**Kick-off: low shelf-carrying robot for warehouses**

Warehouse operators who order from our catalogue want goods brought to the picker. We will build a low mobile robot that drives under a standing shelf, lifts it and carries it to a picking station. Plan for 800 a year.

**Load and shelves.** Payload is 1200 kg, with its centre of gravity up to 1 m above the deck and 50 mm off centre. Existing shelves are 1250 to 1600 mm square. Their undersides stand 305 mm above the floor, and the smallest has 1130 mm clear between its legs. Carried feet must clear the floor by at least 15 mm.

**Movement**
- At least 2.2 m/s empty and 1.8 m/s loaded, starting at 0.5 m/s² under full load.
- The bare robot turns on the spot within a 1500 mm circle.
- Lift in 5 s or less.
- Any face of the shelf can be shown to the picker, with a quarter turn of a full 1600 mm shelf in 4 s. The robot can also turn beneath a raised shelf without swinging it.
- Stop within 4 m from full speed, even if power fails.

**Site.** Indoor concrete with dust, and joints and dips up to 5 mm. Neither may cost the robot its grip. It finds its way by code labels on the floor and in the middle of each shelf's underside. People walk in the aisles, so ISO 3691-4 applies, with stop functions to PL d.

**Running and service.** Three hours' mixed work on a charge. Fuses must be reachable by removing one outer panel. The robot weighs no more than 350 kg, for the goods lifts.

**Our shop.** We work plate, machine metal and mould plastics. No machine here can take a complete chassis once it is joined, and we cannot cast liquid plastics.

**Design reasoning**

## What the shelf and the load dictate

The robot has to pass under 305 mm and between legs 1130 mm apart. I set it at 275 mm high, 1020 mm wide and 1325 mm long. Both ends are arcs about the centre, so it turns within its own length. A 60 mm lift raises the deck to 335 mm.

For the load cases I take a working mass of 1513 kg: 1200 kg of payload and an estimated 313 kg of robot. The lift raises about 1286 kg, or 12.6 kN. The hardest case is braking with the load high and 50 mm forward.

## Keeping both drive wheels on the floor

Two drive wheels sit at mid-length, with casters at each end. On a rigid frame, a 5 mm dip could unload a drive wheel.

Sprung drive wheels are the usual cure. A 1.2 m/s² stop needs 1816 N at the tread, so at a friction of 0.5 the springs must press with 3630 N. The empty robot weighs only 3070 N, and they would lift it off its casters.

So I split the chassis. The front section carries the drive wheels and front casters. The main section carries the lift and rear casters, and hangs on the front section at two pivots 240 mm ahead of the wheels. That is midway between the drive and front caster axles, so with a centred load each axle takes a third of the total weight, about 4.9 kN. The front casters share a bogie that rolls 1.5° each way, which puts the front section on three points. The rocker moves 2° each way between urethane buffers. A 5 mm dip needs under 1° of either.

For the high load, the rear casters lift at 9.81 × 190/1240 = 1.5 m/s², counting the payload alone. The main section's own weight raises that to about 1.8. Wheel brakes of 8 N·m would reach 1.5 with rolling drag, so I take 6 N·m, which gives 1.0, or 1.2 with drag.

## Driving and stopping

A loaded start needs 1513 × 0.5 N plus about 300 N of rolling drag. That is 50 N·m at each 190 mm wheel. A 1 kW, 48 V servo through a 12:1 wheel reducer gives 36 N·m continuously and 105 at peak. Top speed is 2.6 m/s, and I hold the loaded robot to 2.2.

Spring-applied brakes act without power: 2 × 6 N·m × 12/0.095 m = 1516 N. They stop the loaded robot from 2.2 m/s in 2.4 m. Empty, they lock the drive wheels, which carry about a third of the weight: at a friction of 0.5 the robot slides to rest from 2.6 m/s in about 2.1 m. A controlled stop from 2.6 m/s at 1.2 m/s² takes 2.8 m, or 3.3 m with 0.2 s of reaction.

## Lifting 12.6 kN inside 156 mm

Only 156 mm lies between the floor plate and the lowered lift frame. A scissor would start nearly flat. With 450 mm arms standing 110 mm high, its foot needs about 50 kN.

Four pairs of cranks and links need the most torque at mid-stroke and about half of that at the ends. A 35 mm crank swinging 59° each side of level gives the 60 mm. The torque is 12.6 kN × 35 mm = 441 N·m. The 400:1 reducer is rated 600 N·m, or 510 after 15% linkage loss. Its arm drives one on the rear shaft through a rod, and two tie rods bring the front shaft along.

Each link carries 3.2 kN at rest. Braking with the load forward brings the worst one to about 6.7 kN.

Two hardened 35 mm posts guide the frame. The turn drive's 1000 N·m peak puts 1000/0.178 = 5.6 kN sideways on each, and about 140 MPa at its root when raised. Hard stops lie 1 mm of lift beyond each end and meet the reducer's own arm, so a stall does not pass through the linkage.

## Turning the shelf around an open centre

The upward camera needs the middle of the deck clear. A centre bearing would block it, so the deck rides on a slewing ring with a 456 mm bore.

A full 1600 mm shelf has about 512 kg·m² of inertia. A quarter turn in 4 s needs 201 N·m plus bearing friction. The servo gives 3.2 × 160 × 0.85 = 435 N·m through a 16:1 reducer and a 10:1 ring and pinion.

## Plate, castings and skins

No machine takes the finished chassis, so its S355 plates are bored singly and welded on mandrels. They lock by tenons. Spherical plain bearings and self-aligning guide bushes absorb the welding error. The plates are 12 mm at the bearings, 10 mm in the cross members, 6 mm in the bent caster beams and 5 mm in the floors.

Weight matters most in what is lifted. The lift frame is 6061 plate, milled to 20 mm, with ring seat, spigot and reducer pilot cut in one set-up to fix the gear mesh. The deck is a sand casting in A356, 25 mm deep with a 9 mm skin, and its twelve ribs widen toward the hub.

Cranks and arms are forged C45, with 5° of draft. Shafts, pins and guide posts are turned 42CrMo4, ground at their seats. Links and rods are laser-cut 12 mm plate with reamed eyes.

We cannot cast a tread, so TPU is injected onto a primed aluminium hub with a knurled rib. Covers, fascias and panels are moulded ABS. One cover tool serves both ends. The bumpers are compression-moulded NBR.

## Bought units, sensing and wiring

Servos, reducers, slewing ring, bearings, battery and switchgear are bought. The casters are rated 650 kg each. If the brakes close in reverse, I reckon 430 kg on each rear one. Should one then hang over a dip, the other may briefly carry up to 8.4 kN, which is beyond its rating. The rear pair must be rated for 860 kg each at reversing speed. If its wheels are larger, they need a higher and wider beam to swivel in.

Driving loaded half the time takes about 330 W on average at the wheels, or 410 W with losses, control 150 W and starts some 50 W. That is 610 W, at which a 40 Ah pack would last 2.8 hours with a tenth kept back. So the 48 V pack has 50 Ah. Its 130 cells of 5 Ah and 3.6 V hold 2340 Wh: 2340 × 0.9/610 = 3.5 hours. If the other half is all empty running, that adds about 100 W and leaves about 3.0. Lift, cover and caster beam leave no room for a case of more than 7.6 litres. The cells take about 4.4 of them and weigh 9 kg, which leaves half of the pack's 18 kg for case and electronics.

A PL d controller reads the stop buttons, bumpers, front scanner and wheel speeds. It can remove drive torque and close the brakes without the navigation computer. The floor camera looks down a black well that keeps out the lift bay's dust, and its pane can be wiped from below.

The harness passes outside the lift, and crosses it in clips on the floor and through grommets. Slack loops cross the rocker and reach the lift frame. The deck has no wiring.

## Building and opening it

1. Weld both sections. Fit the lift gearmotor, then slide in the shafts and add bearings, cranks and tie rods.
2. Lower the front section over the main one, and fit pivots and drive units from the sides.
3. Fit the switchgear and lay the harness while all lies open from above.
4. Lower the lift frame onto its guides, and screw its links to the cranks. Add the slewing ring.
5. Fit front fascia, battery, covers, rear fascia and wheels, and the deck last.

The rear fascia comes off alone for the fuses. Its leads allow it to draw back 200 mm before they are unplugged. With the deck raised and the rear fascia and cover off, the battery comes out sideways. The charging port can power the lift if the pack is dead.

## Check against the brief

- **Payload 1200 kg:** the lift has about 15% in hand. A rear caster can pass its rating in a hard reverse stop over a dip, so this is not met until stronger ones are fitted and tested.
- **Under and between shelves:** met, with 30 mm above and 55 mm each side.
- **Feet 15 mm clear:** 30 mm nominal. Deck ends may droop an estimated 4 to 6 mm on two bearers, which leaves 24 mm. A 5 mm dip under the rear casters lowers the rear feet of a 1600 mm shelf by 5 × 1040/718 = 7 mm more. That leaves 17 mm, but only 14.5 while a turn points a corner of the shelf backward, 1131 mm from the centre. Not shown until the droop is worked out and measured under full load; if it passes 5.5 mm, the deck must be stiffened.
- **Turning circle:** met, 1325 of 1500 mm.
- **Speed and start:** met by calculation, 2.6 m/s empty for the 2.2 asked and 2.2 loaded for 1.8, with 50 of 105 N·m used.
- **Lift time:** met, 4 of the 5 s at 15 mm/s.
- **Quarter turn in 4 s, shelf heading held:** met by calculation, with 201 of 435 N·m used before friction. The robot's 1325 mm circle clears the smallest shelf's legs, 1130 × √2 = 1598 mm apart across the corners.
- **Stop within 4 m:** 3.3 m at worst by calculation; to be tested on dusty concrete.
- **5 mm dips:** met in travel; grip to be tested.
- **Code reading in dust:** to be tested.
- **Three hours:** an estimated 3.5 without draining the pack, but only about 3.0 with empty runs in all the remaining time. Not shown until the operators' mix of work is known and a full charge has been run on it.
- **ISO 3691-4, PL d:** not met until the rear has its scanner. The other parts are chosen for it; the whole machine is to be assessed.
- **Fuse access:** met, one panel.
- **Mass 350 kg:** met. The pieces add up to an estimated 313 kg, 25 over my own budget of 288.
- **800 a year and shop limits:** met by the processes chosen, if a foundry and a forge supply the blanks for deck, cranks and arms.

Three trade-offs remain, and one of them can't stay. No scanner looks backward, so reversing is held to 0.3 m/s. That can still crush someone against a rack, so the rear needs its own safety scanner, and a slot for it in the fascia, where charging port and isolator knob must make way. The scanner and the tray around it must stay on the chassis, or the fascia no longer comes off alone for the fuses. The slim bumper is only a last contact switch, and the scanner must cover the stopping distance. With the load 50 mm forward, wheel brakes of 8 N·m would leave little margin before the rear casters lift. Those of 6 N·m leave more, but stretch the loaded stop from 1.8 m to 2.4.

What comes next:

1. Draw the rear scanner with its slot and tray, and find new places for charging port and isolator knob.
2. Choose the stronger rear casters, and draw their beam anew if the wheels are larger.

The model that follows has neither yet, and can't be released without them.

design.py (build123d, millimetres) builds the pieces and their assembly, and ends with product, the parts list, where each made piece names the folder of its shop programs. Part 1 of 5:

FILE: design.py
"""Low lifting warehouse robot, 1200 kg: two drive wheels on a rocking chassis, a crank lift and a turning deck."""
from functools import cache
from math import acos, cos, degrees, pi, radians, sin, sqrt, tan

from build123d import *


ADD, CUT, KEEP = Mode.ADD, Mode.SUBTRACT, Mode.INTERSECT
ON_BASE, HANGING = (Align.CENTER, Align.CENTER, Align.MIN), (Align.CENTER, Align.CENTER, Align.MAX)
SIDES = (1, -1)  # left, right
HERE, REAR, OVER = Location(), Rot(0, 0, 180), Rot(180, 0, 0)

# ---- Envelope. The scanner looks toward -y; the rear skin is the front one turned half round.
LENGTH, WIDTH, HEIGHT = 1325, 1020, 275

# ---- Skin
WALL, COVER_WALL, INSERT_WALL, SEAM = 4.6, 4, 3, 0.7
END_R, CORNER_R, CORNER_FROM = 647, 300, 38  # plan of an end: an arc about the centre, tighter from this angle on
SKIRT_Z, SKIRT_DRAFT, SKIRT_SCREW_Z = 38.5, 1, 66
SIDE_X, SIDE_REACH, SIDE_SAG, SIDE_KNEE = 499, 700, 43, 78  # the sides bow in by the sag at y = reach
SIDE_TOP = (250, 496, 98)  # z, half width, sag
FACE_ROWS = [(70, 4), (250, 12)]  # z, inset of the face over the raised band
BAND_LOW, BAND_HIGH, BAND_BEVEL = 81, 168, 2.2  # foot of the bevel, and its rise for each mm inward
RAMP_FROM, RAMP_TO, RAMP_R = 26.2, 31, 40  # degrees round the end between which the band climbs
CROWN_ROWS = [(20, 241, 2), (-200, 240, 4), (-425, 237, 16), (-545, 232, 38), (-660, 222, 58)]  # y, height, fall to the sides
SHOULDER_ROWS = [(20, 497, 225, 47), (-200, 490, 222, 37), (-425, 465, 210, 15), (-545, 440, 203, 8), (-660, 410, 200, 6)]  # y, crease x and z, slope
PARTING = [(-660, 220), (-520, 205), (-381, 198)]  # y, z of the arc where the cover meets the fascia
BROW = [(-670, 219), (-599, 210.5), (-583, 213), (-660, 230)]  # y, z; between the lamps the cover's edge steps 2 further down
SILL_Z, SILL_Y, SILL_R = 85, -356, 20
COVER_GAP, COVER_LIP, COVER_BLEND = 10, 8, 2.5  # each cover turns in at the gap by a lip, and its crown blends into the end
ARCH_R, ARCH_Z = 102, 104
COVER_RIBS, COVER_RIB = (-20, -8, 8, 20), [(405, 226), (645, 203)]  # angles, and r, z of the lower edge; the noses back the fascia's top edge
RIB_NOSE = [(190, 16), (230, 15.4)]  # z, inset from the end's plan
HATCH_R, HATCH_EAR_R, HATCH_CORNER_R = 322, 76, 28  # opening for the slewing ring, the pinion and the lift frame's corners
COVER_SEATS = [(424, -152, 232), (285, -440, 222)]  # x, y, z of the sunk screw seats
SKIRT_SCREW_X, SKIRT_SCREW_YS = 201, (-116, -386)
SKIRT_HOLE_D, SKIRT_HOLE_AT = 3, (-107, 60)  # y, z of the small hole beside each wheel
SLEEVE_D, SLEEVE_FLANGE = 9, 0.8  # flanged steel sleeves hold fascias and covers, and take their screws' preload
SLOT_Z, SLOT_HALF = (105, 138), (284, 302)
TRAY_BACK = [(0, -568), (90, -574), (200, -584), (330, -538)]  # x, y of the slot's back wall
WINDOW_W, WINDOW_H, WINDOW_R, WINDOW_Z, WINDOW_SUNK = 110, 28, 9, 195, 0.6
PANE_T, LEDGE, TRAY_LAP = 2, 3, 9  # window and lenses are bonded on ledges, the tray by a flange
PORT_W, PORT_H, PORT_Z = 104, 54, 146  # charging port
KNOB_D, KNOB_Y = 44, 597  # the isolator's knob lies sunk in the rear fascia
PANEL_ANGLE, PANEL_LAP = 37, 9
PANEL_OUTLINE = [(-103, 69), (73, 69), (50, 153), (-46, 153)]  # across, z
POCKET_OUTLINE = [(-73, 111), (60, 111), (49, 152), (-45, 152)]
POCKET_R = 627  # from the centre to the pocket's floor
STOP_Z, BUTTON_Z, BUTTON_PITCH, BUTTON_R, BUTTON_WALL = 131, 93, 31, 640, 4
LAMP_Z, LAMP_DRAFT, LAMP_TIP = 191, 0.7, (251, 217, 277)  # underside, its draft, and the tip: x and z at the top, x at the foot
LAMP_ANGLE, LAMP_BOARD_R, LAMP_BOARD_Z, LAMP_BOARD, LAMP_HOLES = 32, 625, 198, (110, 14), [(-50, 0), (50, 0)]
BUMPER_Z, BUMPER_NOSE_Z, BUMPER_TOP = 36, 47, 56
TONGUE_TOP, HOOK, HOOK_ANGLES = SKIRT_Z - 0.2, (24, 3, 3), (6, 27, 44, 70)  # the bumper's tongue slides under the fascia and hooks behind it
STRIP_Z, STRIP_H, STRIP_T = 38.8, 10, 2.5  # the switch strip
STRIP_LEAD_D, STRIP_LEAD_ANGLE, STRIP_LEAD_Z = 6, 12, 44  # the strip's lead is laid into a notch from below, which the bumper's tongue closes

# ---- Deck
DECK_T, DECK_END_R, DECK_HALF, DECK_SIDE_R, DECK_CORNER_R = 25, 612, 480, 2000, 170
DECK_Z = HEIGHT - DECK_T
DECK_BORE, DECK_PCD, DECK_NOTCH_D, DOWEL_HOLE, DOWEL_ANGLE = 470, 560, 18, 10.1, 15
DOWEL_SLIDE, DOWEL_SLOT_H = 2, 13  # from below, the far dowel's hole is drawn out to a slot: how much longer, and how deep
DECK_SCREW_HOLE = 9.2  # wide enough for the M8 farthest from the round dowel hole
DECK_SKIN, DECK_RIM, DECK_RIB, DECK_HUB_R, DECK_RIBS = 9, 12, 22, 302, 12
DECK_ROOTS = (24, 56, 76, 76, 56, 24)  # the ribs widen toward the hub, most under the long overhang
PLUG_D, PLUG_H, PLUG_X, PLUG_Y = 32, 6, 447, 60
PLUG_LEAD, PLUG_LEAD_ANGLE, PLUG_LEAD_R = 1.5, 20, 0.3  # each seat's lead-in for the O-ring, to ISO 3601-2: depth, angle and the radius of both edges
DISC_D, DISC_Z, DISC_T, FUNNEL_D, FUNNEL_FLOOR_D, FUNNEL_EYE, FUNNEL_R = 464, 270, 2, 204, 136, 94, 4

# ---- Wheels
WHEEL_D, WHEEL_W, WHEEL_FACE_X, TREAD = 190, 50, 501, 8
AXLE_Z = WHEEL_D / 2
WHEEL_PILOT, WHEEL_PCD, WHEEL_WEB = 82, 106, 18

# ---- Chassis: two weldments of plate that lock by tenons
# The plates are bored singly and welded in a jig, on mandrels through their bores; every bearing in them aligns itself.
FLOOR_Z, FLOOR_T, FLOOR_SPLIT, FLOOR_GAP, FLOOR_END = 31, 5, -291, 10, 104
BED = FLOOR_Z + FLOOR_T
TENON, TENON_H, PLAY = 40, 4, 0.4
SPINE_X, SPINE_T, SPINE_TOP, SPINE_TENONS, LAP_Z = 118, 12, 180, (-215, 40, 265), 76
BEAM_YS, BEAM_T, BEAM_HALF, BEAM_TENONS, SHELF_Z = (-67, -273), 10, 408, (-310, -200, 200, 310), 116
CHEEK_T, CHEEK_TOP, CHEEK_TENONS = 12, 150, (-230, -110)
CHEEK_WINDOW_D, CHEEK_WINDOW_AT, DRIVER_HOLE = 76, (-146, 97), 24  # the way in for the front lift shaft, and for the driver of its link screws
ARM_X, ARM_T, ARM_TOP, ARM_BOSS_R, ARM_KEEL, ARM_TENONS = 418, 12, 126, 86, 26, (-345, -180)  # the side beams of the front section
CHANNEL_W, CHANNEL_T, CHANNEL_R, CHANNEL_HALVES = 170, 6, 8, (436, 255)
CHANNEL_TENONS = ((-350, 0, 350), (-50, 50))  # inner leg, outer leg
BULKHEAD_X = CHANNEL_HALVES[1]  # a plate closes each end of the front caster beam, whose underside is open for the bogie
TAB_W, TAB_H, TAB_T, TAB_TENON, POST_D = 20, 42, 6, 10, 16
CASTER_X, CASTER_Y, CASTER_D, CASTER_TRAIL, CASTER_H = 170, 478, 80, 25, 110
# The front casters share a bogie that swings from side to side, so the front section stands on three points and both drive wheels follow the floor.
# The rear pair steadies the load; it can take no more than 900 N of its 2400 off a drive wheel, however deep the dip.
BOGIE_HALF, BOGIE_W, BOGIE_Z, BOGIE_GAP, BOGIE_ROLL = 228, 146, 72, 6, 1.5
BOGIE_KEEL = [(120, 80), (40, 44)]  # x, z of the legs' lower edge, which clears the swivelling wheels
BOGIE_BOSS_D, BOGIE_PIN_L, HEAD_HOLE = 35, 184, 18
KEEPER, KEEPER_PITCH, KEEPER_BITE = (60, 20, 5), 36, 4  # axle holder to DIN 15058
# The pivot lies midway between drive wheels and front casters, so that each axle takes a third of the load.
# With 1200 kg centred 1 m over the deck the rear casters stay down to 2.3 m/s2.
PIVOT_X, PIVOT_Y, PIVOT_Z, ROCK = 445, -240, 95, 2
PIVOT_D, PIVOT_SHANK, PIVOT_SEAT, PIVOT_BOSS_R, PIVOT_FLANGE = 30, 25, 58, 55, 10
PIVOT_SUNK = 1.5  # the pin's shank ends this far inside its cheek, so that the washer always clamps the plate
SHIM_T = 3  # picked from 0 to 6 on each side, to suit the two weldments
TAIL_Y, TAIL_TOP, TAIL_FLAT = 116, 106, 150  # the beam under the rocker's stops, and the half width of its level part
BUFFER_D, BUFFER_T, BUFFER_SCREW_D, BUFFER_EYE_BORE, BUFFER_EYE_L = 45, 10, 16, 25, 38  # an eye on each side beam's tail plays between two buffers
HEAVY_WASHER = (45, 17, 6)  # DIN 6340
END_PLAY = 0.5  # on each side of what lies between two welded plates
GROMMET_D, GROMMETS_AT = 50, [(-234, 96), (76, 76)]  # y, z of the cables' ways through a spine
SADDLE_X, SADDLE_MID_X, SADDLE_PAD, LOOP_SAG = 318, 88, 36, 30  # the harness is held on all three beams, outside the lift, with its loop between the front two
FASCIA_DRAW = 200  # how far the rear fascia comes back with its leads still plugged
SADDLE_WINDOW, CLIP_WINDOW, SADDLE_WALL, STUD_L = (50, 80), (18, 10), 3, 4
DRIVE_BORE, DRIVE_BACK = 112, 55  # the wheel reducer's pilot, and its length behind the flange
SPHERICALS = {30: (47, 22, 18, 40.7), 40: (62, 28, 22, 53)}  # ISO 12240-1 series E: bore, then outside, inner and outer ring's width, sphere

# ---- Lift: four bell cranks on two shafts
STROKE, CRANK_R, TIE_R, LEVER_R, LINK_L = 60, 35, 70, 76, 84
OVERTRAVEL = 1  # from each end of the stroke to its hard stop: three turns of the motor or more
SWING = 90 - degrees(acos(STROKE / 2 / CRANK_R))  # each way from level
SHAFT_YS, SHAFT_Z, GEARBOX_Y = (-140, 190), 108, 320
SHAFT_D, JOURNAL_D, SEAT_D, SHOULDER_X = 45, 40, 35, 108
HOUSING_D, HOUSING_FLANGE = 80, 8
CRANK_X, CRANK_T, CRANK_ARM_T, CRANK_HUB_R, CRANK_HUB_L = 162, 50, 16, 33, 44
LEVER_X, LEVER_T, LEVER_WEB, LEVER_BOSS, LEVER_HUB_R, LEVER_EYE_R, SET_SCREW_Z = -106, 74, 20, 24, 40, 21, 52
LEVER_BARREL_R, LEVER_BARREL_X, LEVER_RUN_OUT = 37, 2.5, 10
# Both stops meet milled flats at the eye of the reducer's own arm. A stall at 900 N m presses there with 11.8 kN, as the rod does at peak lift, and spares the linkage.
LEVER_FLAT, LEVER_FLAT_FROM, STOP_FACE = 18, 68, (69, 90)  # half the width over the flats; where they and the stops' faces lie along the arm
STOP_T, STOP_FOOT, STOP_HEEL, STOP_DOWEL = 30, 42, (280, 82), (12, 32)
STOP_SCREWS, STOP_DOWELS = [(244, 74), (267, 74)], [(245, 96), (267, 54)]  # y, z; the dowels bear 115 MPa at a stall
TOP_STOP_T, TOP_STOP_END = 24, 428
FORGE_DRAFT, FORGE_STOCK = 5, 1.5
ROD_T, EYE_W, PIN_D, TIE_PIN_D, TIE_EYE_D = 12, 16, 20, 12, 24
BUSH_L, BUSHES = 15, {20: (23, 30, 1.5), 12: (14, 20, 1)}  # ISO 3547: bore, then outside, flange and its thickness
CLEVIS, CLEVIS_WEB, CLEVIS_AHEAD, CLEVIS_LEAD = (40, 82, 49), 9, 26, 1
KEYS = {25: (8, 7, 4, 28), 35: (10, 8, 5, 40), 45: (14, 9, 5.5, 70)}  # DIN 6885: shaft, then width, height, depth, length
FRAME_Z, FRAME_T, FRAME_R, FRAME_WINDOW_R, FRAME_BAR = 192, 20, 272, 204, 130
GUIDE_X, GUIDE_Z, GUIDE_SPIGOT, GUIDE_BLOCK = 89, 114.5, 22, (58, 94, 45)
GUIDE_D, GUIDE_BORE, GUIDE_BUSH_L = 35, 52, 70  # linear bearing of the LM35 size, 49.5 over its circlip grooves; the block lies between them
GUIDE_FLANGE_D, GUIDE_FLANGE_T, GUIDE_PCD, GUIDE_BLEND = 80, 12, 60, 5
CIRCLIPS = {20: (19, 1.3, 25), 52: (49, 2.15, 57)}  # DIN 471: shaft, then groove, its width, and the ring's outside
CRANK_WASHER_D, WASHER_T = 44, 5

# ---- Deck turn
MODULE, RING_TEETH, PINION_TEETH, BACKLASH = 3, 200, 20, 0.15
RING_BORE, RING_TRACK, RING_H, RING_FACE, RING_PCD = 456, 524, 32, 22, 488
SPIGOT_D, SPIGOT_BORE, SPIGOT_H = RING_BORE - 0.1, 442, 3  # centres the slewing ring on the lift frame
PINION_Z, PINION_W, PINION_BORE, TURN_PILOT, TURN_MOTOR_Z = 217, 24, 25, 60, 97
PINION_HUB_D, PINION_HUB_L = 46, 10
GUARD_R, GUARD_H, GUARD_WRAP, GUARD_SCREW_ANGLES = 52, 55, 236, (-90, 0, 90)  # round the pinion, on the edge of the frame's ear
WHEEL_RATIO, LIFT_RATIO, TURN_RATIO = 12, 400, 16
MOTOR = dict(frame=80, spigot=70, shaft=19, out=35, pcd=90, screw=6, stator=110, brake=38, encoder=22)  # the servo of lift and turn
WHEEL_BRAKE_D, WHEEL_BRAKE_L, SAFE_ENCODER_L = 102, 50, 34  # at the wheels it has a service brake and a safety encoder
LIFT_GEARBOX_L, TURN_GEARBOX_L = 168, 80

# ---- Sensors, boards and switchgear
SCANNER_Y, SCANNER_Z, SCANNER_HOLE = -603, 60, 46
SHEET_T, SHEET_R, PLATE_T, BOARD_T = 3, 3, 4, 1.6
LIGHT_D, LIGHT_EYE, CAMERA_HOLE, STANDOFF_H = 116, 36, 44, 16
FLOOR_EYE, SHELF_PANE_D, LENS_D = 120, 124, 28
MASK_T, MASK_WINDOWS, MASK_BRIDGE = 3, (48, 92), 5  # between these diameters the LEDs shine through the light mask
WELL_D, WELL_T, WELL_R, WELL_EYE = 118, 1, 2, 96
MAIN_BOARD, MAIN_BOARD_AT = (150, 100), (-170, -CASTER_Y)
BOARD_PLUGS = {"supply": (54, 42), "CAN": (38, 42), "shelf light": (22, 42), "floor light": (-22, 42), "trunk": (-50, 42), "left lamp": (-22, -42),
               "power": (54, -42), "brake release": (38, -42), "debug": (22, -42), "right lamp": (-38, -42), "speaker": (-54, -42)}
LIGHT_PLUG = (0, -53)
ROW_PITCH, TERMINAL_X, TERMINAL_Z, BUSBAR_W, BUSBAR_T = 83, 12, 48, 18, 3  # the 48 V switchgear stands in a row, joined from above by busbars
CLEAR = {3: 3.4, 4: 4.5, 5: 5.5, 6: 6.6, 8: 9, 10: 11}  # ISO 273 holes
EAR = 3  # thickness of a bought unit's fixing flange


def polar(r, angle):
    return r * cos(radians(angle)), r * sin(radians(angle))


def circle_of(pcd, count, start=0, at=(0, 0)):
    return [(at[0] + x, at[1] + y) for x, y in (polar(pcd / 2, start + 360 * k / count) for k in range(count))]


def corners(dx, dy, at=(0, 0)):
    return [(at[0] + sx * dx / 2, at[1] + sy * dy / 2) for sx in SIDES for sy in SIDES]


DECK_SCREWS = circle_of(DECK_PCD, 12)
DECK_HOLES = [polar(DECK_PCD / 2, a) for a in (DOWEL_ANGLE, 180 + DOWEL_ANGLE, 180 - DOWEL_ANGLE, -DOWEL_ANGLE)]
DECK_DOWELS = DECK_HOLES[:2]  # the first places the deck on its ring; the second, in a slot that points at the first, only clocks it
DECK_PLUGS = corners(2 * PLUG_X, 2 * PLUG_Y)
WHEEL_HOLES = circle_of(WHEEL_PCD, 5, 60)
WHEEL_SCREWS = circle_of(WHEEL_PCD, 5, 84) + circle_of(WHEEL_PCD, 5, 108)

CHEEK_X = BEAM_HALF - CHEEK_T
CHANNEL_Y = CASTER_Y - CHANNEL_W / 2
FRONT_SHELF_Z = SHELF_Z + CHANNEL_T + BOGIE_GAP  # the front caster beam stands over the bogie
BOGIE_BOSS_L, BOGIE_BOSS_HOLE = CHANNEL_W - 2 * (CHANNEL_T + END_PLAY + BUSHES[PIN_D][2]), BOGIE_BOSS_D + PLAY / 2
KEEPER_Z = BOGIE_Z + PIN_D / 2 - KEEPER_BITE + KEEPER[1] / 2 + 0.1
LINK_X = CRANK_X + CRANK_T + EYE_W / 2
CRANK_PIN, TIE_PIN, LEVER_PIN = polar(CRANK_R, 180 + SWING), polar(TIE_R, 90 + SWING), polar(LEVER_R, 90 + SWING)  # y, z from the shaft, lowered
LINK_ANGLE = degrees(acos((-CLEVIS_AHEAD - CRANK_PIN[0]) / LINK_L))
CLEVIS_Z = SHAFT_Z + CRANK_PIN[1] + LINK_L * sin(radians(LINK_ANGLE))
FRAME_TOP = FRAME_Z + FRAME_T
FRAME_PLATE, FRAME_PLATE_Y, FRAME_CORNER_R = (2 * LINK_X + CLEVIS[0] + 8, SHAFT_YS[1] - SHAFT_YS[0] + CLEVIS[1] + 8), sum(SHAFT_YS) / 2 - CLEVIS_AHEAD, 10
GUIDE_L = FRAME_Z - BED - 4  # until its links are screwed on, the frame stands on its posts
BUFFER_XS = [s * (ARM_X + ARM_T / 2) for s in SIDES]
BUFFER_GAP = round((TAIL_Y + BUFFER_D / 2 - PIVOT_Y) * sin(radians(ROCK)))
BUFFER_Z = ARM_TOP - BUFFER_EYE_L - BUFFER_GAP - BUFFER_T
BUFFER_SPAN = BUFFER_EYE_L + 2 * (BUFFER_GAP + BUFFER_T)
PINION_Y = -MODULE * (RING_TEETH + PINION_TEETH) / 2
PINION_KEY_Z = PINION_Z + (PINION_W - PINION_HUB_L) / 2
FUNNEL_Z = FRAME_TOP + STANDOFF_H + BOARD_T

CASTER_SCREWS = corners(90, 60)
CASTER_HOLES = [(s * CASTER_X + x, y) for s in SIDES for x, y in CASTER_SCREWS]
PIVOT_SCREWS, HOUSING_SCREWS, MOTOR_SCREWS = circle_of(76, 4, 45), circle_of(98, 4, 45), circle_of(MOTOR["pcd"], 4, 45)
DRIVE_SCREWS = [polar(70, a) for a in (0, 40, 140, 180, 220, 320)]
GEARBOX_SCREWS, RING_SCREWS = [polar(50, s * a) for s in SIDES for a in (22.5, 67.5, 112.5)], circle_of(RING_PCD, 12, 15)
TURN_SCREWS = circle_of(84, 8, 157.5)[:6]  # those that lie clear of the slewing ring's teeth
CLEVISES = [(s * LINK_X, y - CLEVIS_AHEAD) for s in SIDES for y in SHAFT_YS]
CLEVIS_SCREWS, CLEVIS_DOWELS, CLEVIS_DOWEL = [(0, -32), (0, 32)], [(0, -18), (0, 18)], (6, 16)
GUIDE_SCREWS = corners(68, 24, (0, GUIDE_BLOCK[2] / 2))  # y, z from the block's foot
POST_SCREWS = circle_of(GUIDE_PCD, 6, 30)
KEEPER_SCREWS = [(s * KEEPER_PITCH / 2, 0) for s in SIDES]
LIMIT_PIN = polar(TIE_R, 90 + SWING + 8)  # the head of a tie rod screw reaches each limit switch just past the end of the stroke
LIMIT_SWITCHES = [(SHAFT_YS[1] + s * LIMIT_PIN[0], SHAFT_Z + LIMIT_PIN[1]) for s in SIDES]
DISC_RESTS = circle_of(430, 12, 15)  # they catch the centre disc's rim under a hand or foot
ZERO_SWITCH = polar(DECK_PCD / 2, 75)
CAMERA_SCREWS, LIGHT_SCREWS = [(-28, 0), (28, 0)], circle_of(106, 4, 45)
CAMERA_PLATE_SCREWS, BEAM_THREAD = [(s * 35, BEAM_YS[0]) for s in SIDES], 9
MAIN_BOARD_SCREWS = corners(140, 90)
SCANNER_SCREWS, SCANNER_FEET = [(s * 32, 0) for s in SIDES], [(s * 68, 0) for s in SIDES]
EYE_Y, EYE_Z, EYE_FEET = -614, 183, [(s * 40, -524) for s in SIDES]  # the depth camera
EYE_SCREWS = [(s * 52, 0) for s in SIDES]
PORT_Y, PORT_SCREWS, PORT_FEET = 606, corners(122, 20), [(s * 60, 533) for s in SIDES]
ANTENNAS, STRAP_AT = [(s * 370, -425) for s in SIDES], (0, 590)

# Saddles and clips on M4 studs: x, y, and 0 if the leads pass along the robot or 90 if across it
FRONT_SADDLES = [(x, -421, 90) for x in (-262, -88.5, 114, 250)]
REAR_SADDLES = [(-300, 421, 90), (-37, 434, 90), (140, 434, 90)]
FLOOR_SADDLES = [(s * 255, GROMMETS_AT[0][0], 90) for s in SIDES]
FLOOR_CLIPS = [(152, 245, 0), (152, 175, 0), (250, 140, 90), (62, 200, 0), *[(x, 90, 90) for x in (30, -60, -190, -270)]]
CAMERA_CLIP = (36, -52, 0)
SPINE_CLIPS = [(-112, 162, 90), (-204, 162, 90), (378, 152, 0)]  # y, z on the left spine's inner face

# Bought units that are screwed down: case, flange, screw size and places, plugs and M8 terminals on the lid, and where each stands
ROW = [(CASTER_X + (1 - k) * ROW_PITCH, CASTER_Y, SHELF_Z, 0) for k in range(5)]
POLES = [(s * TERMINAL_X, 0) for s in SIDES]
UNITS = {
    "battery": dict(case=(206, 224, 164), flange=(238, 120), screw=6, holes=corners(222, 96), at=[(359, 278, BED, 0)]),
    "drive": dict(case=(108, 76, 36), flange=(130, 76), screw=4, holes=corners(120, 50), plugs=[(x, 22) for x in range(-45, 46, 15)] + [(-45, -2), (-45, -22)],
                  at=[(335, -343, BED, 180), (-335, -343, BED, 180), (-366, 226, BED, 180), (45, -220, BED, 0)]),
    "junction": dict(case=(100, 48, 24), flange=(124, 40), screw=4, holes=[(-56, 0), (56, 0)], plugs=[(x, y) for y in (-12, 12) for x in range(-40, 41, 20)], at=[(96, 594, BED, 0)]),
    "fuse": dict(case=(48, 40, 44), flange=(30, 68), screw=4, holes=[(0, -27), (0, 27)], terminals=POLES, at=ROW[:1]),
    "isolator": dict(case=(48, 48, 44), flange=(48, 76), screw=4, holes=[(-16, -31), (16, 31)], terminals=POLES, at=ROW[1:2]),
    "tap": dict(case=(48, 56, 44), flange=(24, 82), screw=4, holes=[(0, -34), (0, 34)], plugs=[(0, -20), (0, 20)], terminals=POLES, at=ROW[2:3]),
    "contactor": dict(case=(48, 56, 44), flange=(24, 82), screw=4, holes=[(0, -34), (0, 34)], plugs=[(0, -20)], terminals=POLES,
                      at=ROW[3:] + [(-CASTER_X - ROW_PITCH, CASTER_Y, SHELF_Z, 0)]),
    "block": dict(case=(70, 96, 30), flange=(60, 120), screw=4, holes=[(0, -54), (0, 54)], plugs=[(x, y) for y in (-38, -20) for x in range(-24, 25, 16)],
                  terminals=[(2 * CASTER_X - 4 * ROW_PITCH + TERMINAL_X, 0), (0, 36)], at=[(-CASTER_X, CASTER_Y, SHELF_Z, 0)]),
    "chopper": dict(case=(66, 120, 50), flange=(66, 144), screw=4, holes=[(0, -66), (0, 66)], plugs=[(0, 48)], at=[(12, 312, BED, 0)]),
    "converter": dict(case=(66, 90, 30), flange=(66, 114), screw=4, holes=[(0, -51), (0, 51)], plugs=[(x, 32) for x in (-20, 0, 20)], at=[(185, 320, BED, 0)]),
    "breaker": dict(case=(74, 76, 32), flange=(98, 60), screw=4, holes=[(-43, 0), (43, 0)], plugs=[(x, y) for y in (-24, 0, 24) for x in (-22, 0, 22)], at=[(112, -343, BED, 0)]),
    "relay": dict(case=(74, 76, 32), flange=(98, 60), screw=4, holes=[(-43, 0), (43, 0)], plugs=[(x, y) for y in (-18, 18) for x in range(-24, 25, 16)], at=[(214, -343, BED, 0)]),
    "computer": dict(case=(150, 96, 42), flange=(174, 96), screw=4, holes=corners(162, 70), plugs=[(x, 32) for x in range(-64, 65, 16)], at=[(5, -460, FRONT_SHELF_Z, 0)]),
    "safety": dict(case=(66, 100, 42), flange=(66, 124), screw=4, holes=[(0, -56), (0, 56)], plugs=[(x, y) for y in range(-40, 41, 20) for x in (-20, 0, 20)], at=[(170, -CASTER_Y, FRONT_SHELF_Z, 0)]),
}
POWER_UNITS = ("fuse", "isolator", "tap", "contactor", "block")
PLUG_TOP, KNOB_Z, TERMINAL_THREAD = 8, 22, 12


def across(x, y, z, way=1):
    """A place whose z runs across the robot and whose y points up."""
    return Plane((x, y, z), x_dir=(0, way, 0), z_dir=(way, 0, 0)).location


def spread(places, points, z=0, flip=False):
    """A pattern of points on each of several places."""
    return [place * Pos(x, y, z) * Rot(180 * flip, 0, 0) for place in places for x, y in points]


def stands(unit):
    return [Pos(x, y, z) * Rot(0, 0, turn) for x, y, z, turn in UNITS[unit]["at"]]


def unit_screws(*units):
    return [place for unit in units for place in spread(stands(unit), UNITS[unit]["holes"], EAR)]


def studs(spots, z=0):
    return [Pos(x, y, z) * Rot(0, 0, turn) for x, y, turn in spots]


def in_plan(places):
    return [(place.position.X, place.position.Y) for place in places]


# ======================================================================== Features that many pieces share
def stepped(start, steps, edge=0.5, bore=False):
    """The line of a shaft or bore as (diameter, z), from steps of (diameter, end); each open edge is chamfered."""
    way, line = -1 if bore else 1, []
    for k, (d, end) in enumerate(steps):
        opens = [not 0 <= j < len(steps) or way * (d - steps[j][0]) > 2 * edge for j in (k - 1, k + 1)]
        line += [(d - 2 * way * edge, start), (d, start + edge)] if opens[0] else [(d, start)]
        line += [(d, end - edge), (d - 2 * way * edge, end)] if opens[1] else [(d, end)]
        start = end
    return line


def turned(outside, inside=None, holes=()):
    """A round piece about z, with through holes given as (diameter, places)."""
    inside = inside or [(0, outside[0][1]), (0, outside[-1][1])]
    with BuildPart() as piece:
        with BuildSketch(Plane.XZ):
            Polygon(*[(d / 2, z) for d, z in outside + inside[::-1]], align=None)
        revolve(axis=Axis.Z)
        for d, places in holes:
            with Locations(*places):
                Hole(d / 2)
    return piece.part


def ring(outer, inner, start, end):
    return turned([(outer, start), (outer, end)], [(inner, start), (inner, end)])


def plate(outline, thickness, holes=()):
    """A flat piece on z = 0, with through holes given as (diameter, places)."""
    with BuildPart() as piece:
        extrude(outline, amount=thickness, dir=(0, 0, 1))
        for d, places in holes:
            with Locations(*places):
                Hole(d / 2)
    return piece.part


PITCH = {3: 0.5, 4: 0.7, 5: 0.8, 6: 1, 8: 1.25, 10: 1.5, 12: 1.75, 16: 2}
TAP_DRILL = {3: 2.5, 4: 3.3, 5: 4.2, 6: 5, 8: 6.8, 10: 8.5, 12: 10.2, 16: 14}


def drilled_depth(size, thread):
    """To the drill's tip, under a blind thread."""
    return thread + 3 * PITCH[size] + 0.3 * TAP_DRILL[size]


def blind_thread(size, thread):
    """A blind tapped hole that goes down from z = 0."""
    tip, core = -drilled_depth(size, thread), TAP_DRILL[size]
    return turned([(core, tip + 0.3 * core), (core, -thread), (size, -thread), (size, 0)], [(0, tip), (0, 0)])


def lever_outline(r0, r1, length, angle):
    """Two eyes and the tangents between them."""
    slope = degrees(acos((r0 - r1) / length))
    tip = Vector(polar(length, angle))
    with BuildSketch() as outline:
        with BuildLine():
            hub = ThreePointArc(*[polar(r0, angle + a) for a in (slope, 180, -slope)])
            eye = CenterArc(tip, r1, angle - slope, 2 * slope)
            Line(hub @ 1, eye @ 0)
            Line(eye @ 1, hub @ 0)
        make_face()
    return outline.sketch


def forging(levels):
    """A lever as it leaves the dies, from levels of (outline, height). They part at z = 0; both end faces carry stock."""
    *lower, (outline, height) = levels
    with BuildPart() as blank:
        for plan, rise, radius in [(outline, height + FORGE_STOCK, 2.5), (levels[0][0], -FORGE_STOCK, 1.5)] + [(*level, 2.5) for level in lower]:
            with BuildPart(mode=Mode.PRIVATE) as level:
                extrude(plan if rise > 0 else -plan.face(), amount=abs(rise), taper=FORGE_DRAFT)
                fillet(level.edges().group_by(Axis.Z)[-1 if rise > 0 else 0], radius)
            add(level.part)
    return blank.part


def bored_lever(levels, bore, threads):
    """A forging, faced and bored; its threads are (size, place, height of the face)."""
    height = levels[-1][1]
    with BuildPart() as lever:
        add(forging(levels))
        Box(300, 300, height, align=ON_BASE, mode=KEEP)
        add(turned(stepped(0, [(bore, height)], bore=True)), mode=CUT)
        for d, at, _ in threads:
            with Locations(at):
                Hole(d / 2)
    return lever.part


def make_key(shaft):
    """A parallel key, as it lies in the +x side of a shaft about z."""
    width, height, depth, length = KEYS[shaft]
    with BuildPart() as key:
        with BuildSketch(Plane.YZ.offset(shaft / 2 - depth)):
            SlotOverall(length, width, rotation=90)
        extrude(amount=height)
    return key.part


def keyway_top(shaft):
    return shaft / 2 - KEYS[shaft][2] + KEYS[shaft][1] + 0.3


def keyed_bore(shaft, length):
    with BuildPart() as bore:
        add(turned(stepped(0, [(shaft, length)], bore=True)))
        Box(keyway_top(shaft), KEYS[shaft][0], length, align=(Align.MIN, Align.CENTER, Align.MIN))
    return bore.part


def bent_strip(line, width, thickness, radius, plane):
    """Sheet that is bent square along its middle line."""
    with BuildPart() as strip:
        with BuildSketch(plane):
            with BuildLine() as middle:
                FilletPolyline(*line, radius=radius + thickness / 2)
            trace(middle.line, line_width=thickness)
        extrude(amount=width / 2, both=True)
    return strip.part


# ======================================================================== Chassis
def upright(start, end, top, tenons, corner=6):
    """A plate that stands on a floor: along it, and z."""
    with BuildSketch() as outline:
        Polygon((start, BED), (end, BED), (end, top), (start, top), align=None)
        fillet(outline.vertices().group_by(Axis.Y)[-1], corner)
        with Locations(*[(at, BED) for at in tenons]):
            Rectangle(TENON, 2 * TENON_H)
    return outline.sketch


def tab_places():
    return [plane.location * Pos(0, 0, -WALL - TAB_T - 0.08) for plane in skirt_screws()]


def floor_end():
    """What both floors share, drawn as the front one."""
    with BuildSketch() as outline:
        add(end_plan(0))
        add(side_plan(SIDE_X, SIDE_SAG), mode=KEEP)
        split(bisect_by=Plane.XZ.offset(FLOOR_END))
        with Locations(*[(s * CASTER_X, -CASTER_Y) for s in SIDES]):
            Circle(CHANNEL_W / 2 - CHANNEL_T - 0.5, mode=CUT)
        for s, tenons in zip(SIDES, CHANNEL_TENONS):
            with Locations(*[(x, -CASTER_Y + s * (CHANNEL_W - CHANNEL_T) / 2) for x in tenons]):
                Rectangle(TENON + PLAY, CHANNEL_T + 2 * PLAY, mode=CUT)
        for place in tab_places():
            foot, along = (place * Pos(0, BED - SKIRT_SCREW_Z - TENON_H / 2, TAB_T / 2)).position, Plane(place).x_dir
            with Locations(Plane((foot.X, foot.Y, 0), x_dir=along, z_dir=(0, 0, 1))):
                Rectangle(TAB_TENON + PLAY, TAB_T + PLAY, mode=CUT)
    return outline.sketch


def floor_screws(front):
    return [p for p in in_plan(unit_screws("drive", "junction", "chopper", "converter", "breaker", "relay")) if (p[1] < FLOOR_SPLIT) == front]


def make_main_floor():
    half, front = (ARM_X + BEAM_HALF) / 2, FLOOR_SPLIT + FLOOR_GAP / 2
    with BuildSketch() as outline:
        add(floor_end(), rotation=180)
        Polygon((-half, front), (half, front), (half, FLOOR_END), (-half, FLOOR_END), align=None)
        with Locations(*[(x, TAIL_Y) for x in BUFFER_XS]):
            Circle(BUFFER_D / 2 + 7.5)
        with Locations(*[(s * ARM_X, 0) for s in SIDES]):  # the wheel reducers dip in here
            RectangleRounded(2 * DRIVE_BACK, 90, 10, mode=CUT)
        with Locations(*[(s * (ARM_X + ARM_T - DRIVE_BACK - MOTOR["stator"] - WHEEL_BRAKE_L / 2), 0) for s in SIDES]):  # and the wheel brakes here
            RectangleRounded(WHEEL_BRAKE_L + 12, 62, 5, mode=CUT)
        Circle(FLOOR_EYE / 2, mode=CUT)
        with Locations(*[(x, y) for x in BEAM_TENONS for y in (*BEAM_YS, TAIL_Y)]):
            Rectangle(TENON + PLAY, BEAM_T + PLAY, mode=CUT)
        for x, thickness, tenons in ((SPINE_X, SPINE_T, SPINE_TENONS), (CHEEK_X, CHEEK_T, CHEEK_TENONS)):
            with Locations(*[(s * (x + thickness / 2), y) for s in SIDES for y in tenons]):
                Rectangle(thickness + PLAY, TENON + PLAY, mode=CUT)
    return plate(outline.sketch, FLOOR_T, [(4, floor_screws(False) + in_plan(studs(FLOOR_SADDLES + FLOOR_CLIPS))), (6, in_plan(unit_screws("battery")) + [STRAP_AT])])


def make_front_floor():
    with BuildSketch() as outline:
        add(floor_end())
        RectangleRounded(2 * ARM_X, FLOOR_GAP - 2 * FLOOR_SPLIT, 12, mode=CUT)
        with Locations((0, -CASTER_Y)):  # the bogie goes in from below
            RectangleRounded(2 * CASTER_X + CHANNEL_W - 2 * CHANNEL_T, CHANNEL_W - 2 * CHANNEL_T, 24, mode=CUT)
        with Locations(*[(s * (ARM_X + ARM_T / 2), y) for s in SIDES for y in ARM_TENONS]):
            Rectangle(ARM_T + PLAY, TENON + PLAY, mode=CUT)
        with Locations(*[(s * (BULKHEAD_X + CHANNEL_T / 2), -CASTER_Y) for s in SIDES]):
            Rectangle(CHANNEL_T + PLAY, TENON + PLAY, mode=CUT)
    return plate(outline.sketch, FLOOR_T, [(4, floor_screws(True) + [(x, SCANNER_Y) for x, _ in SCANNER_FEET])])


def make_spine():
    with BuildSketch() as outline:
        add(upright(BEAM_YS[1] + BEAM_T / 2, CHANNEL_Y, SPINE_TOP, SPINE_TENONS))
        with Locations((BEAM_YS[0], BED), (TAIL_Y, BED)):  # half laps with cross beam and tail beam
            Rectangle(BEAM_T + PLAY, 2 * (LAP_Z - BED) + PLAY, mode=CUT)
        with Locations((0, SPINE_TOP + 10)):  # a guide post's flange dips in here
            SlotCenterToCenter(60, 30, mode=CUT)
    return plate(outline.sketch, SPINE_T, [
        (HOUSING_D, [(y, SHAFT_Z) for y in (*SHAFT_YS, GEARBOX_Y)]),
        (8, [(y + u, SHAFT_Z + v) for y in SHAFT_YS for u, v in HOUSING_SCREWS]),
        (CLEAR[10], [(GEARBOX_Y + u, SHAFT_Z + v) for u, v in GEARBOX_SCREWS]),
        (CLEAR[10], [(y, GUIDE_Z + z) for y, z in GUIDE_SCREWS]),
        (12, LIMIT_SWITCHES), (GROMMET_D, GROMMETS_AT), (10, STOP_SCREWS), (STOP_DOWEL[0], STOP_DOWELS), (4, in_plan(studs(SPINE_CLIPS)))])


def lapped(beam):
    """A beam's outline with the half laps for both spines."""
    with BuildSketch() as outline:
        add(beam)
        with Locations(*[(s * (SPINE_X + SPINE_T / 2), SHELF_Z) for s in SIDES]):
            Rectangle(SPINE_T + PLAY, 2 * (SHELF_Z - LAP_Z) + PLAY, mode=CUT)
    return outline.sketch


def make_cross_beam():
    with BuildPart() as beam:
        add(plate(lapped(upright(-BEAM_HALF, BEAM_HALF, SHELF_Z, BEAM_TENONS)), BEAM_T))
        with Locations(*[Pos(x, SHELF_Z, BEAM_T / 2) * Rot(-90, 0, 0) for x, _ in CAMERA_PLATE_SCREWS]):
            add(blind_thread(4, BEAM_THREAD), mode=CUT)
    return beam.part


def make_head_beam():
    return plate(upright(-BEAM_HALF, BEAM_HALF, SHELF_Z, BEAM_TENONS), BEAM_T)


def make_tail_beam():
    end = BUFFER_XS[0] - BUFFER_D / 2
    edge = [(end, BED), (end, BUFFER_Z - 4), (TAIL_FLAT, TAIL_TOP)]
    with BuildSketch() as outline:
        Polygon(*edge, *[(-x, z) for x, z in edge[::-1]], align=None)
        with Locations(*[(x, BED) for x in BEAM_TENONS]):
            Rectangle(TENON, 2 * TENON_H)
        with Locations(*[(s * SADDLE_X, SHELF_Z) for s in SIDES]):
            RectangleRounded(SADDLE_PAD, 60, 4, align=(Align.CENTER, Align.MAX))
    return plate(lapped(outline.sketch), BEAM_T)


def make_pivot_cheek():
    return plate(upright(BEAM_YS[1] + BEAM_T / 2, BEAM_YS[0] - BEAM_T / 2, CHEEK_TOP, CHEEK_TENONS), CHEEK_T, [
        (PIVOT_SHANK, [(PIVOT_Y, PIVOT_Z)]), (CHEEK_WINDOW_D, [CHEEK_WINDOW_AT])])


def make_side_beam():
    with BuildSketch() as outline:
        add(upright(-CHANNEL_Y, 0, ARM_TOP, ARM_TENONS))
        for at, radius in (((0, AXLE_Z), ARM_BOSS_R), ((PIVOT_Y, PIVOT_Z), PIVOT_BOSS_R)):
            with Locations(at):
                Circle(radius)
        split(bisect_by=Plane.XZ.offset(-ARM_KEEL), keep=Keep.BOTTOM)
        fillet([v for v in outline.vertices() if abs(v.Y - ARM_TOP) < 0.01 and v.X > PIVOT_Y - PIVOT_BOSS_R], 20)
        with Locations((0, ARM_TOP)):  # the tail
            Rectangle(TAIL_Y - BUFFER_D / 2, BUFFER_EYE_L, align=(Align.MIN, Align.MAX))
    return plate(outline.sketch, ARM_T, [
        (DRIVE_BORE, [(0, AXLE_Z)]), (PIVOT_SEAT, [(PIVOT_Y, PIVOT_Z)]), (DRIVER_HOLE, [(SHAFT_YS[0] + CRANK_PIN[0], SHAFT_Z + CRANK_PIN[1])]),
        (8, [(u, AXLE_Z + v) for u, v in DRIVE_SCREWS] + [(PIVOT_Y + u, PIVOT_Z + v) for u, v in PIVOT_SCREWS])])


def make_buffer_seat():
    return ring(BUFFER_D, 12, 0, BUFFER_Z - BED)


def make_buffer_eye():
    return ring(BUFFER_D, BUFFER_EYE_BORE, 0, BUFFER_EYE_L)


CHANNEL_FLAT = CHANNEL_W / 2 - CHANNEL_T - CHANNEL_R
CHANNEL_EDGE = [(CHANNEL_HALVES[0], -44), (320, -15), (CHANNEL_HALVES[1], 44)]  # the web's edge, from the long leg to the short one


def shelf_holes(front):
    """Holes in a caster beam's web, in its own plan; its long leg is toward -y."""
    if front:
        tapped = [(3, [(MAIN_BOARD_AT[0] + x, MAIN_BOARD_AT[1] + y) for x, y in MAIN_BOARD_SCREWS]), (4, in_plan(unit_screws("computer", "safety") + studs(FRONT_SADDLES)) + EYE_FEET), (6, ANTENNAS)]
    else:
        tapped = [(4, in_plan(unit_screws(*POWER_UNITS) + studs(REAR_SADDLES)) + PORT_FEET)]
    s = -1 if front else 1
    return [(HEAD_HOLE if front else CLEAR[8], CASTER_HOLES)] + [(d, [(s * x, s * y - CASTER_Y) for x, y in places]) for d, places in tapped]


def channel_height(front):
    return (FRONT_SHELF_Z if front else SHELF_Z) - BED

def caster_beam(front):
    leg, web = (CHANNEL_W - CHANNEL_T) / 2, channel_height(front) - CHANNEL_T / 2
    edge = [(CHANNEL_HALVES[0], -CHANNEL_W), *CHANNEL_EDGE, (CHANNEL_HALVES[1], CHANNEL_W)]
    with BuildPart() as beam:
        add(bent_strip([(-leg, 0), (-leg, web), (leg, web), (leg, 0)], WIDTH, CHANNEL_T, CHANNEL_R, Plane.YZ))
        with BuildSketch():
            Polygon(*edge, *[(-x, y) for x, y in edge[::-1]], align=None)
        extrude(amount=SHELF_Z, mode=KEEP)
        for s, tenons in zip(SIDES, CHANNEL_TENONS):
            with Locations(*[(x, -s * leg) for x in tenons]):
                Box(TENON, CHANNEL_T, TENON_H, align=HANGING)
        for d, places in shelf_holes(front):
            with Locations(*places):
                Hole(d / 2)
    return beam.part


def make_front_caster_beam():
    with BuildPart() as beam:
        add(caster_beam(True))
        with Locations(Plane.XZ), Locations((0, BOGIE_Z - BED)):
            Hole(PIN_D / 2)
        with Locations(Plane.XZ.offset(-CHANNEL_W / 2)), Locations((0, KEEPER_Z - BED)), Locations(*KEEPER_SCREWS):
            Cylinder(8 / 2, 3 * CHANNEL_T, mode=CUT)
    return beam.part


def make_rear_caster_beam():
    return caster_beam(False)


def make_bulkhead():
    """It keeps the front caster beam's section square under the bogie's load."""
    half = (CHANNEL_W - PLAY) / 2 - CHANNEL_T
    return plate(upright(-half, half, FRONT_SHELF_Z - CHANNEL_T - PLAY / 2, [0], CHANNEL_R), CHANNEL_T)


def make_bogie_beam():
    """A channel on both front casters; z = 0 is the floor that they stand on."""
    leg, web = (BOGIE_W - CHANNEL_T) / 2, CASTER_H + CHANNEL_T / 2
    edge = [(BOGIE_HALF, FRONT_SHELF_Z), (BOGIE_HALF, BOGIE_KEEL[0][1]), *BOGIE_KEEL]
    with BuildPart() as beam:
        add(bent_strip([(-leg, 0), (-leg, web), (leg, web), (leg, 0)], WIDTH, CHANNEL_T, CHANNEL_R, Plane.YZ))
        with BuildSketch(Plane.XZ):
            Polygon(*[(-x, z) for x, z in edge], *edge[::-1], align=None)
            with Locations((0, BOGIE_Z)):
                Circle(BOGIE_BOSS_HOLE / 2, mode=CUT)
        extrude(amount=BOGIE_W, both=True, mode=KEEP)
        with Locations(*CASTER_HOLES):
            Hole(CLEAR[8] / 2)
    return beam.part


def make_bogie_boss():
    return turned([(BOGIE_BOSS_D, 0), (BOGIE_BOSS_D, BOGIE_BOSS_L)], stepped(0, [(BUSHES[PIN_D][0], BOGIE_BOSS_L)], EYE_LEAD, bore=True))


KEEPER_SLOT = (CHANNEL_W / 2 - 0.1, CHANNEL_W / 2 + KEEPER[2] + 0.1)
BOGIE_PIN_LINE = stepped(-CHANNEL_W / 2 - 3, [(PIN_D - 0.05, BOGIE_PIN_L - CHANNEL_W / 2 - 3)], 1)


def make_bogie_pin():
    with BuildPart() as pin:
        add(turned(BOGIE_PIN_LINE))
        with Locations((0, PIN_D / 2, sum(KEEPER_SLOT) / 2)):
            Box(PIN_D, 2 * KEEPER_BITE, KEEPER_SLOT[1] - KEEPER_SLOT[0], mode=CUT)
    return pin.part


def make_skirt_tab():
    foot = BED - SKIRT_SCREW_Z + 0.2
    with BuildSketch() as outline:
        with Locations((0, foot + TAB_H / 2)):
            Rectangle(TAB_W, TAB_H)
        fillet(outline.vertices().group_by(Axis.Y)[-1], 6)
        with Locations((0, foot)):
            Rectangle(TAB_TENON, 2 * TENON_H)
    return plate(outline.sketch, TAB_T, [(6, [(0, 0)])])


SHORT_POST, LONG_POST, POST_THREAD = COVER_SEATS[1][2] - COVER_WALL - SHELF_Z, COVER_SEATS[0][2] - COVER_WALL - BED, 12
FRONT_POST = SHORT_POST + SHELF_Z - FRONT_SHELF_Z


def cover_post(length):
    with BuildPart() as post:
        Cylinder(POST_D / 2, length, align=ON_BASE)
        with Locations((0, 0, length)):
            add(blind_thread(5, POST_THREAD), mode=CUT)
    return post.part


def make_short_post():
    return cover_post(SHORT_POST)


def make_front_post():
    return cover_post(FRONT_POST)


def make_long_post():
    return cover_post(LONG_POST)


PIVOT_BEARING_D, PIVOT_INNER_W, PIVOT_OUTER_W, _ = SPHERICALS[PIVOT_D]
PIVOT_LIP = PIVOT_X + PIVOT_OUTER_W / 2 - ARM_X - ARM_T  # from the side beam's outer face
PIVOT_HOUSING_LINE = stepped(-8, [(PIVOT_SEAT - 0.1, 0), (92, PIVOT_FLANGE), (60, PIVOT_LIP + 6)])
PIVOT_HOUSING_BORE = stepped(-8, [(PIVOT_BEARING_D - 0.02, PIVOT_LIP), (42, PIVOT_LIP + 6)], bore=True)
PIVOT_TIP, PIVOT_THREAD = PIVOT_X + PIVOT_INNER_W / 2 - BEAM_HALF, 27  # from the cheek's outer face
PIVOT_SHOULDER = PIVOT_TIP - PIVOT_INNER_W - SHIM_T
PIVOT_PIN_LINE = stepped(PIVOT_SUNK - CHEEK_T, [(PIVOT_SHANK - 0.1, 0), (54, 6), (38, PIVOT_SHOULDER), (PIVOT_D + 0.01, PIVOT_TIP + SHIM_T)])


def make_pivot_housing():
    return turned(PIVOT_HOUSING_LINE, PIVOT_HOUSING_BORE, [(CLEAR[8], PIVOT_SCREWS)])


def make_pivot_pin():
    with BuildPart() as pin:
        add(turned(PIVOT_PIN_LINE))
        with Locations(Pos(0, 0, PIVOT_PIN_LINE[0][1]) * OVER):
            add(blind_thread(16, PIVOT_THREAD), mode=CUT)
    return pin.part


MASK_Z = STANDOFF_H + BOARD_T  # down from the camera plate
WELL_Z = MASK_Z + MASK_T + PANE_T
WELL_H = round(SHELF_Z - FLOOR_Z - WELL_Z)


def make_light_mask():
    """It grips the lens and fills the gap between ring light and pane: no LED shines into the lens, and no dust gets behind the pane."""
    with BuildSketch() as windows:
        Circle(MASK_WINDOWS[1] / 2)
        Circle(MASK_WINDOWS[0] / 2, mode=CUT)
        Rectangle(LIGHT_D, MASK_BRIDGE, mode=CUT)
        fillet(windows.vertices(), 3)
    with BuildSketch() as outline:
        Circle(LIGHT_D / 2)
        add(windows.sketch, mode=CUT)
    return plate(outline.sketch, MASK_T, [(LENS_D - 0.4, [(0, 0)]), (CLEAR[3], LIGHT_SCREWS)])


def make_floor_pane():
    return turned([(LIGHT_D, 0), (LIGHT_D, PANE_T)], holes=[(CLEAR[3], LIGHT_SCREWS)])


def make_camera_well():
    """A matt black cup from the pane down into the floor's eye, which shuts the lift bay off from the camera's view."""
    eye, outer, inner = WELL_EYE / 2, WELL_D / 2, WELL_D / 2 - WELL_T
    with BuildPart() as well:
        with BuildSketch(Plane.XZ) as section:
            Polygon((eye, 0), (outer, 0), (outer, WELL_H), (inner, WELL_H), (inner, WELL_T), (eye, WELL_T), align=None)
            for corner, radius in (((inner, WELL_T), WELL_R), ((outer, 0), WELL_R + WELL_T)):
                fillet(section.vertices().sort_by_distance(corner)[0], radius)
        revolve(axis=Axis.Z)
        with Locations(*LIGHT_SCREWS):
            Hole(CLEAR[3] / 2)
    return well.part


def make_shelf_pane():
    return turned([(SHELF_PANE_D, 0), (SHELF_PANE_D, PANE_T)], holes=[(CLEAR[3], LIGHT_SCREWS)])


def make_busbar():
    span = ROW_PITCH - 2 * TERMINAL_X
    with BuildSketch() as outline:
        SlotCenterToCenter(span, BUSBAR_W)
    return plate(outline.sketch, BUSBAR_T, [(CLEAR[8], [(s * span / 2, 0) for s in SIDES])])


def make_camera_plate():
    with BuildSketch() as outline:
        add(rounded([(-48, BEAM_YS[0] - 9), (48, BEAM_YS[0] - 9), (48, 48), (-48, 48)], 6))
        RectangleRounded(CAMERA_HOLE, CAMERA_HOLE, 3, mode=CUT)
    return plate(outline.sketch, PLATE_T, [(3, CAMERA_SCREWS + LIGHT_SCREWS), (4, [CAMERA_CLIP[:2]]), (CLEAR[4], CAMERA_PLATE_SCREWS)])


def make_port_plate():
    near, far = PORT_FEET[0][1] - 10, PORT_Y + 20
    return plate(rounded([(-68, near), (68, near), (68, far), (-68, far)], 6), PLATE_T, [(CLEAR[4], PORT_FEET), (4, [(x, PORT_Y + y) for x, y in PORT_SCREWS])])


SCANNER_BRACKET = [(s * x, z) for s in (-1, 1) for x, z in [(48, SCANNER_Z - BED - SHEET_T / 2), (48, SHEET_T / 2), (78, SHEET_T / 2)][::s]]
EYE_BRACKET = [(-624, EYE_Z - SHEET_T / 2), (-544, EYE_Z - SHEET_T / 2), (-544, FRONT_SHELF_Z + SHEET_T / 2), (-514, FRONT_SHELF_Z + SHEET_T / 2)]
SCANNER_BRACKET_W, EYE_BRACKET_W = 50, 120


def make_scanner_bracket():
    with BuildPart() as bracket:
        add(bent_strip(SCANNER_BRACKET, SCANNER_BRACKET_W, SHEET_T, SHEET_R, Plane.XZ))
        with Locations(*SCANNER_FEET):
            Hole(CLEAR[4] / 2)
        with Locations(*SCANNER_SCREWS):
            Hole(3 / 2)
    return bracket.part


def make_depth_camera_bracket():
    with BuildPart() as bracket:
        add(bent_strip(EYE_BRACKET, EYE_BRACKET_W, SHEET_T, SHEET_R, Plane.YZ))
        with Locations((0, 0, FRONT_SHELF_Z)), Locations(*EYE_FEET):
            Hole(CLEAR[4] / 2)
        with Locations((0, EYE_Y, EYE_Z)), Locations(*EYE_SCREWS):
            Hole(3 / 2)
    return bracket.part


# ======================================================================== Wheels: z = 0 is the outer face
HUB_D, HUB_POCKET, HUB_SINK, HUB_HOLE = WHEEL_D - 2 * TREAD, 154, (12, 6.2), 13
HUB_RIB_D, HUB_RIB = HUB_D + 4, (-WHEEL_W / 2 - 8, -WHEEL_W / 2 + 8)  # a knurled rib keys the tread
HUB_LINE = [(HUB_D, -WHEEL_W), (HUB_D, HUB_RIB[0]), (HUB_RIB_D, HUB_RIB[0]), (HUB_RIB_D, HUB_RIB[1]), (HUB_D, HUB_RIB[1]), (HUB_D, 0)]
HUB_BORE = stepped(-WHEEL_W, [(HUB_POCKET, -WHEEL_WEB), (WHEEL_PILOT, 0)], 1, bore=True)


def make_wheel_hub():
    with BuildPart() as hub:
        add(turned(HUB_LINE, HUB_BORE, [(HUB_HOLE, WHEEL_HOLES)]))
        with Locations(*WHEEL_SCREWS):
            CounterBoreHole(CLEAR[6] / 2, HUB_SINK[0] / 2, HUB_SINK[1])
    return hub.part


def make_tyre():  # polyurethane, injected onto the primed hub instead of cast on it
    shoulder = WHEEL_D / 2 - 0.5
    with BuildPart() as tyre:
        with BuildSketch(Plane.XZ) as section:
            Polygon((shoulder, -WHEEL_W), (WHEEL_D / 2, -WHEEL_W / 2), (shoulder, 0), *[(d / 2, z) for d, z in HUB_LINE[::-1]], align=None)
            fillet(section.vertices().group_by(Axis.X)[-2], 3)
        revolve(axis=Axis.Z)
    return tyre.part


# ======================================================================== Lift
SHAFT_END, SHAFT_THREAD = CRANK_X + CRANK_HUB_L - 0.5, 18
SHAFT_LINE = stepped(-SHAFT_END, [(SEAT_D - 0.02, -CRANK_X), (JOURNAL_D + 0.01, -SHOULDER_X), (SHAFT_D - 0.02, SHOULDER_X), (JOURNAL_D + 0.01, CRANK_X), (SEAT_D - 0.02, SHAFT_END)])
CRANK_KEYS = [(SEAT_D, s * (CRANK_X + SHAFT_END) / 2, turn) for s in SIDES for turn in (90, -90)]
LEVER_XS = (LEVER_X + LEVER_BOSS + EYE_W, LEVER_X)  # the shaft's arm and the reducer's, with the rod between them
SHAFT_KEYS = CRANK_KEYS + [(SHAFT_D, LEVER_XS[0] + LEVER_T / 2, 0)]
BEARING_D, BEARING_INNER_W, BEARING_OUTER_W, _ = SPHERICALS[JOURNAL_D]
BEARING_X = SHOULDER_X + BEARING_INNER_W / 2
HOUSING_FLOOR = BEARING_X + BEARING_OUTER_W / 2 + END_PLAY - SPINE_X - SPINE_T
HOUSING_LINE = stepped(-19, [(HOUSING_D - 0.1, 0), (114, HOUSING_FLANGE)])
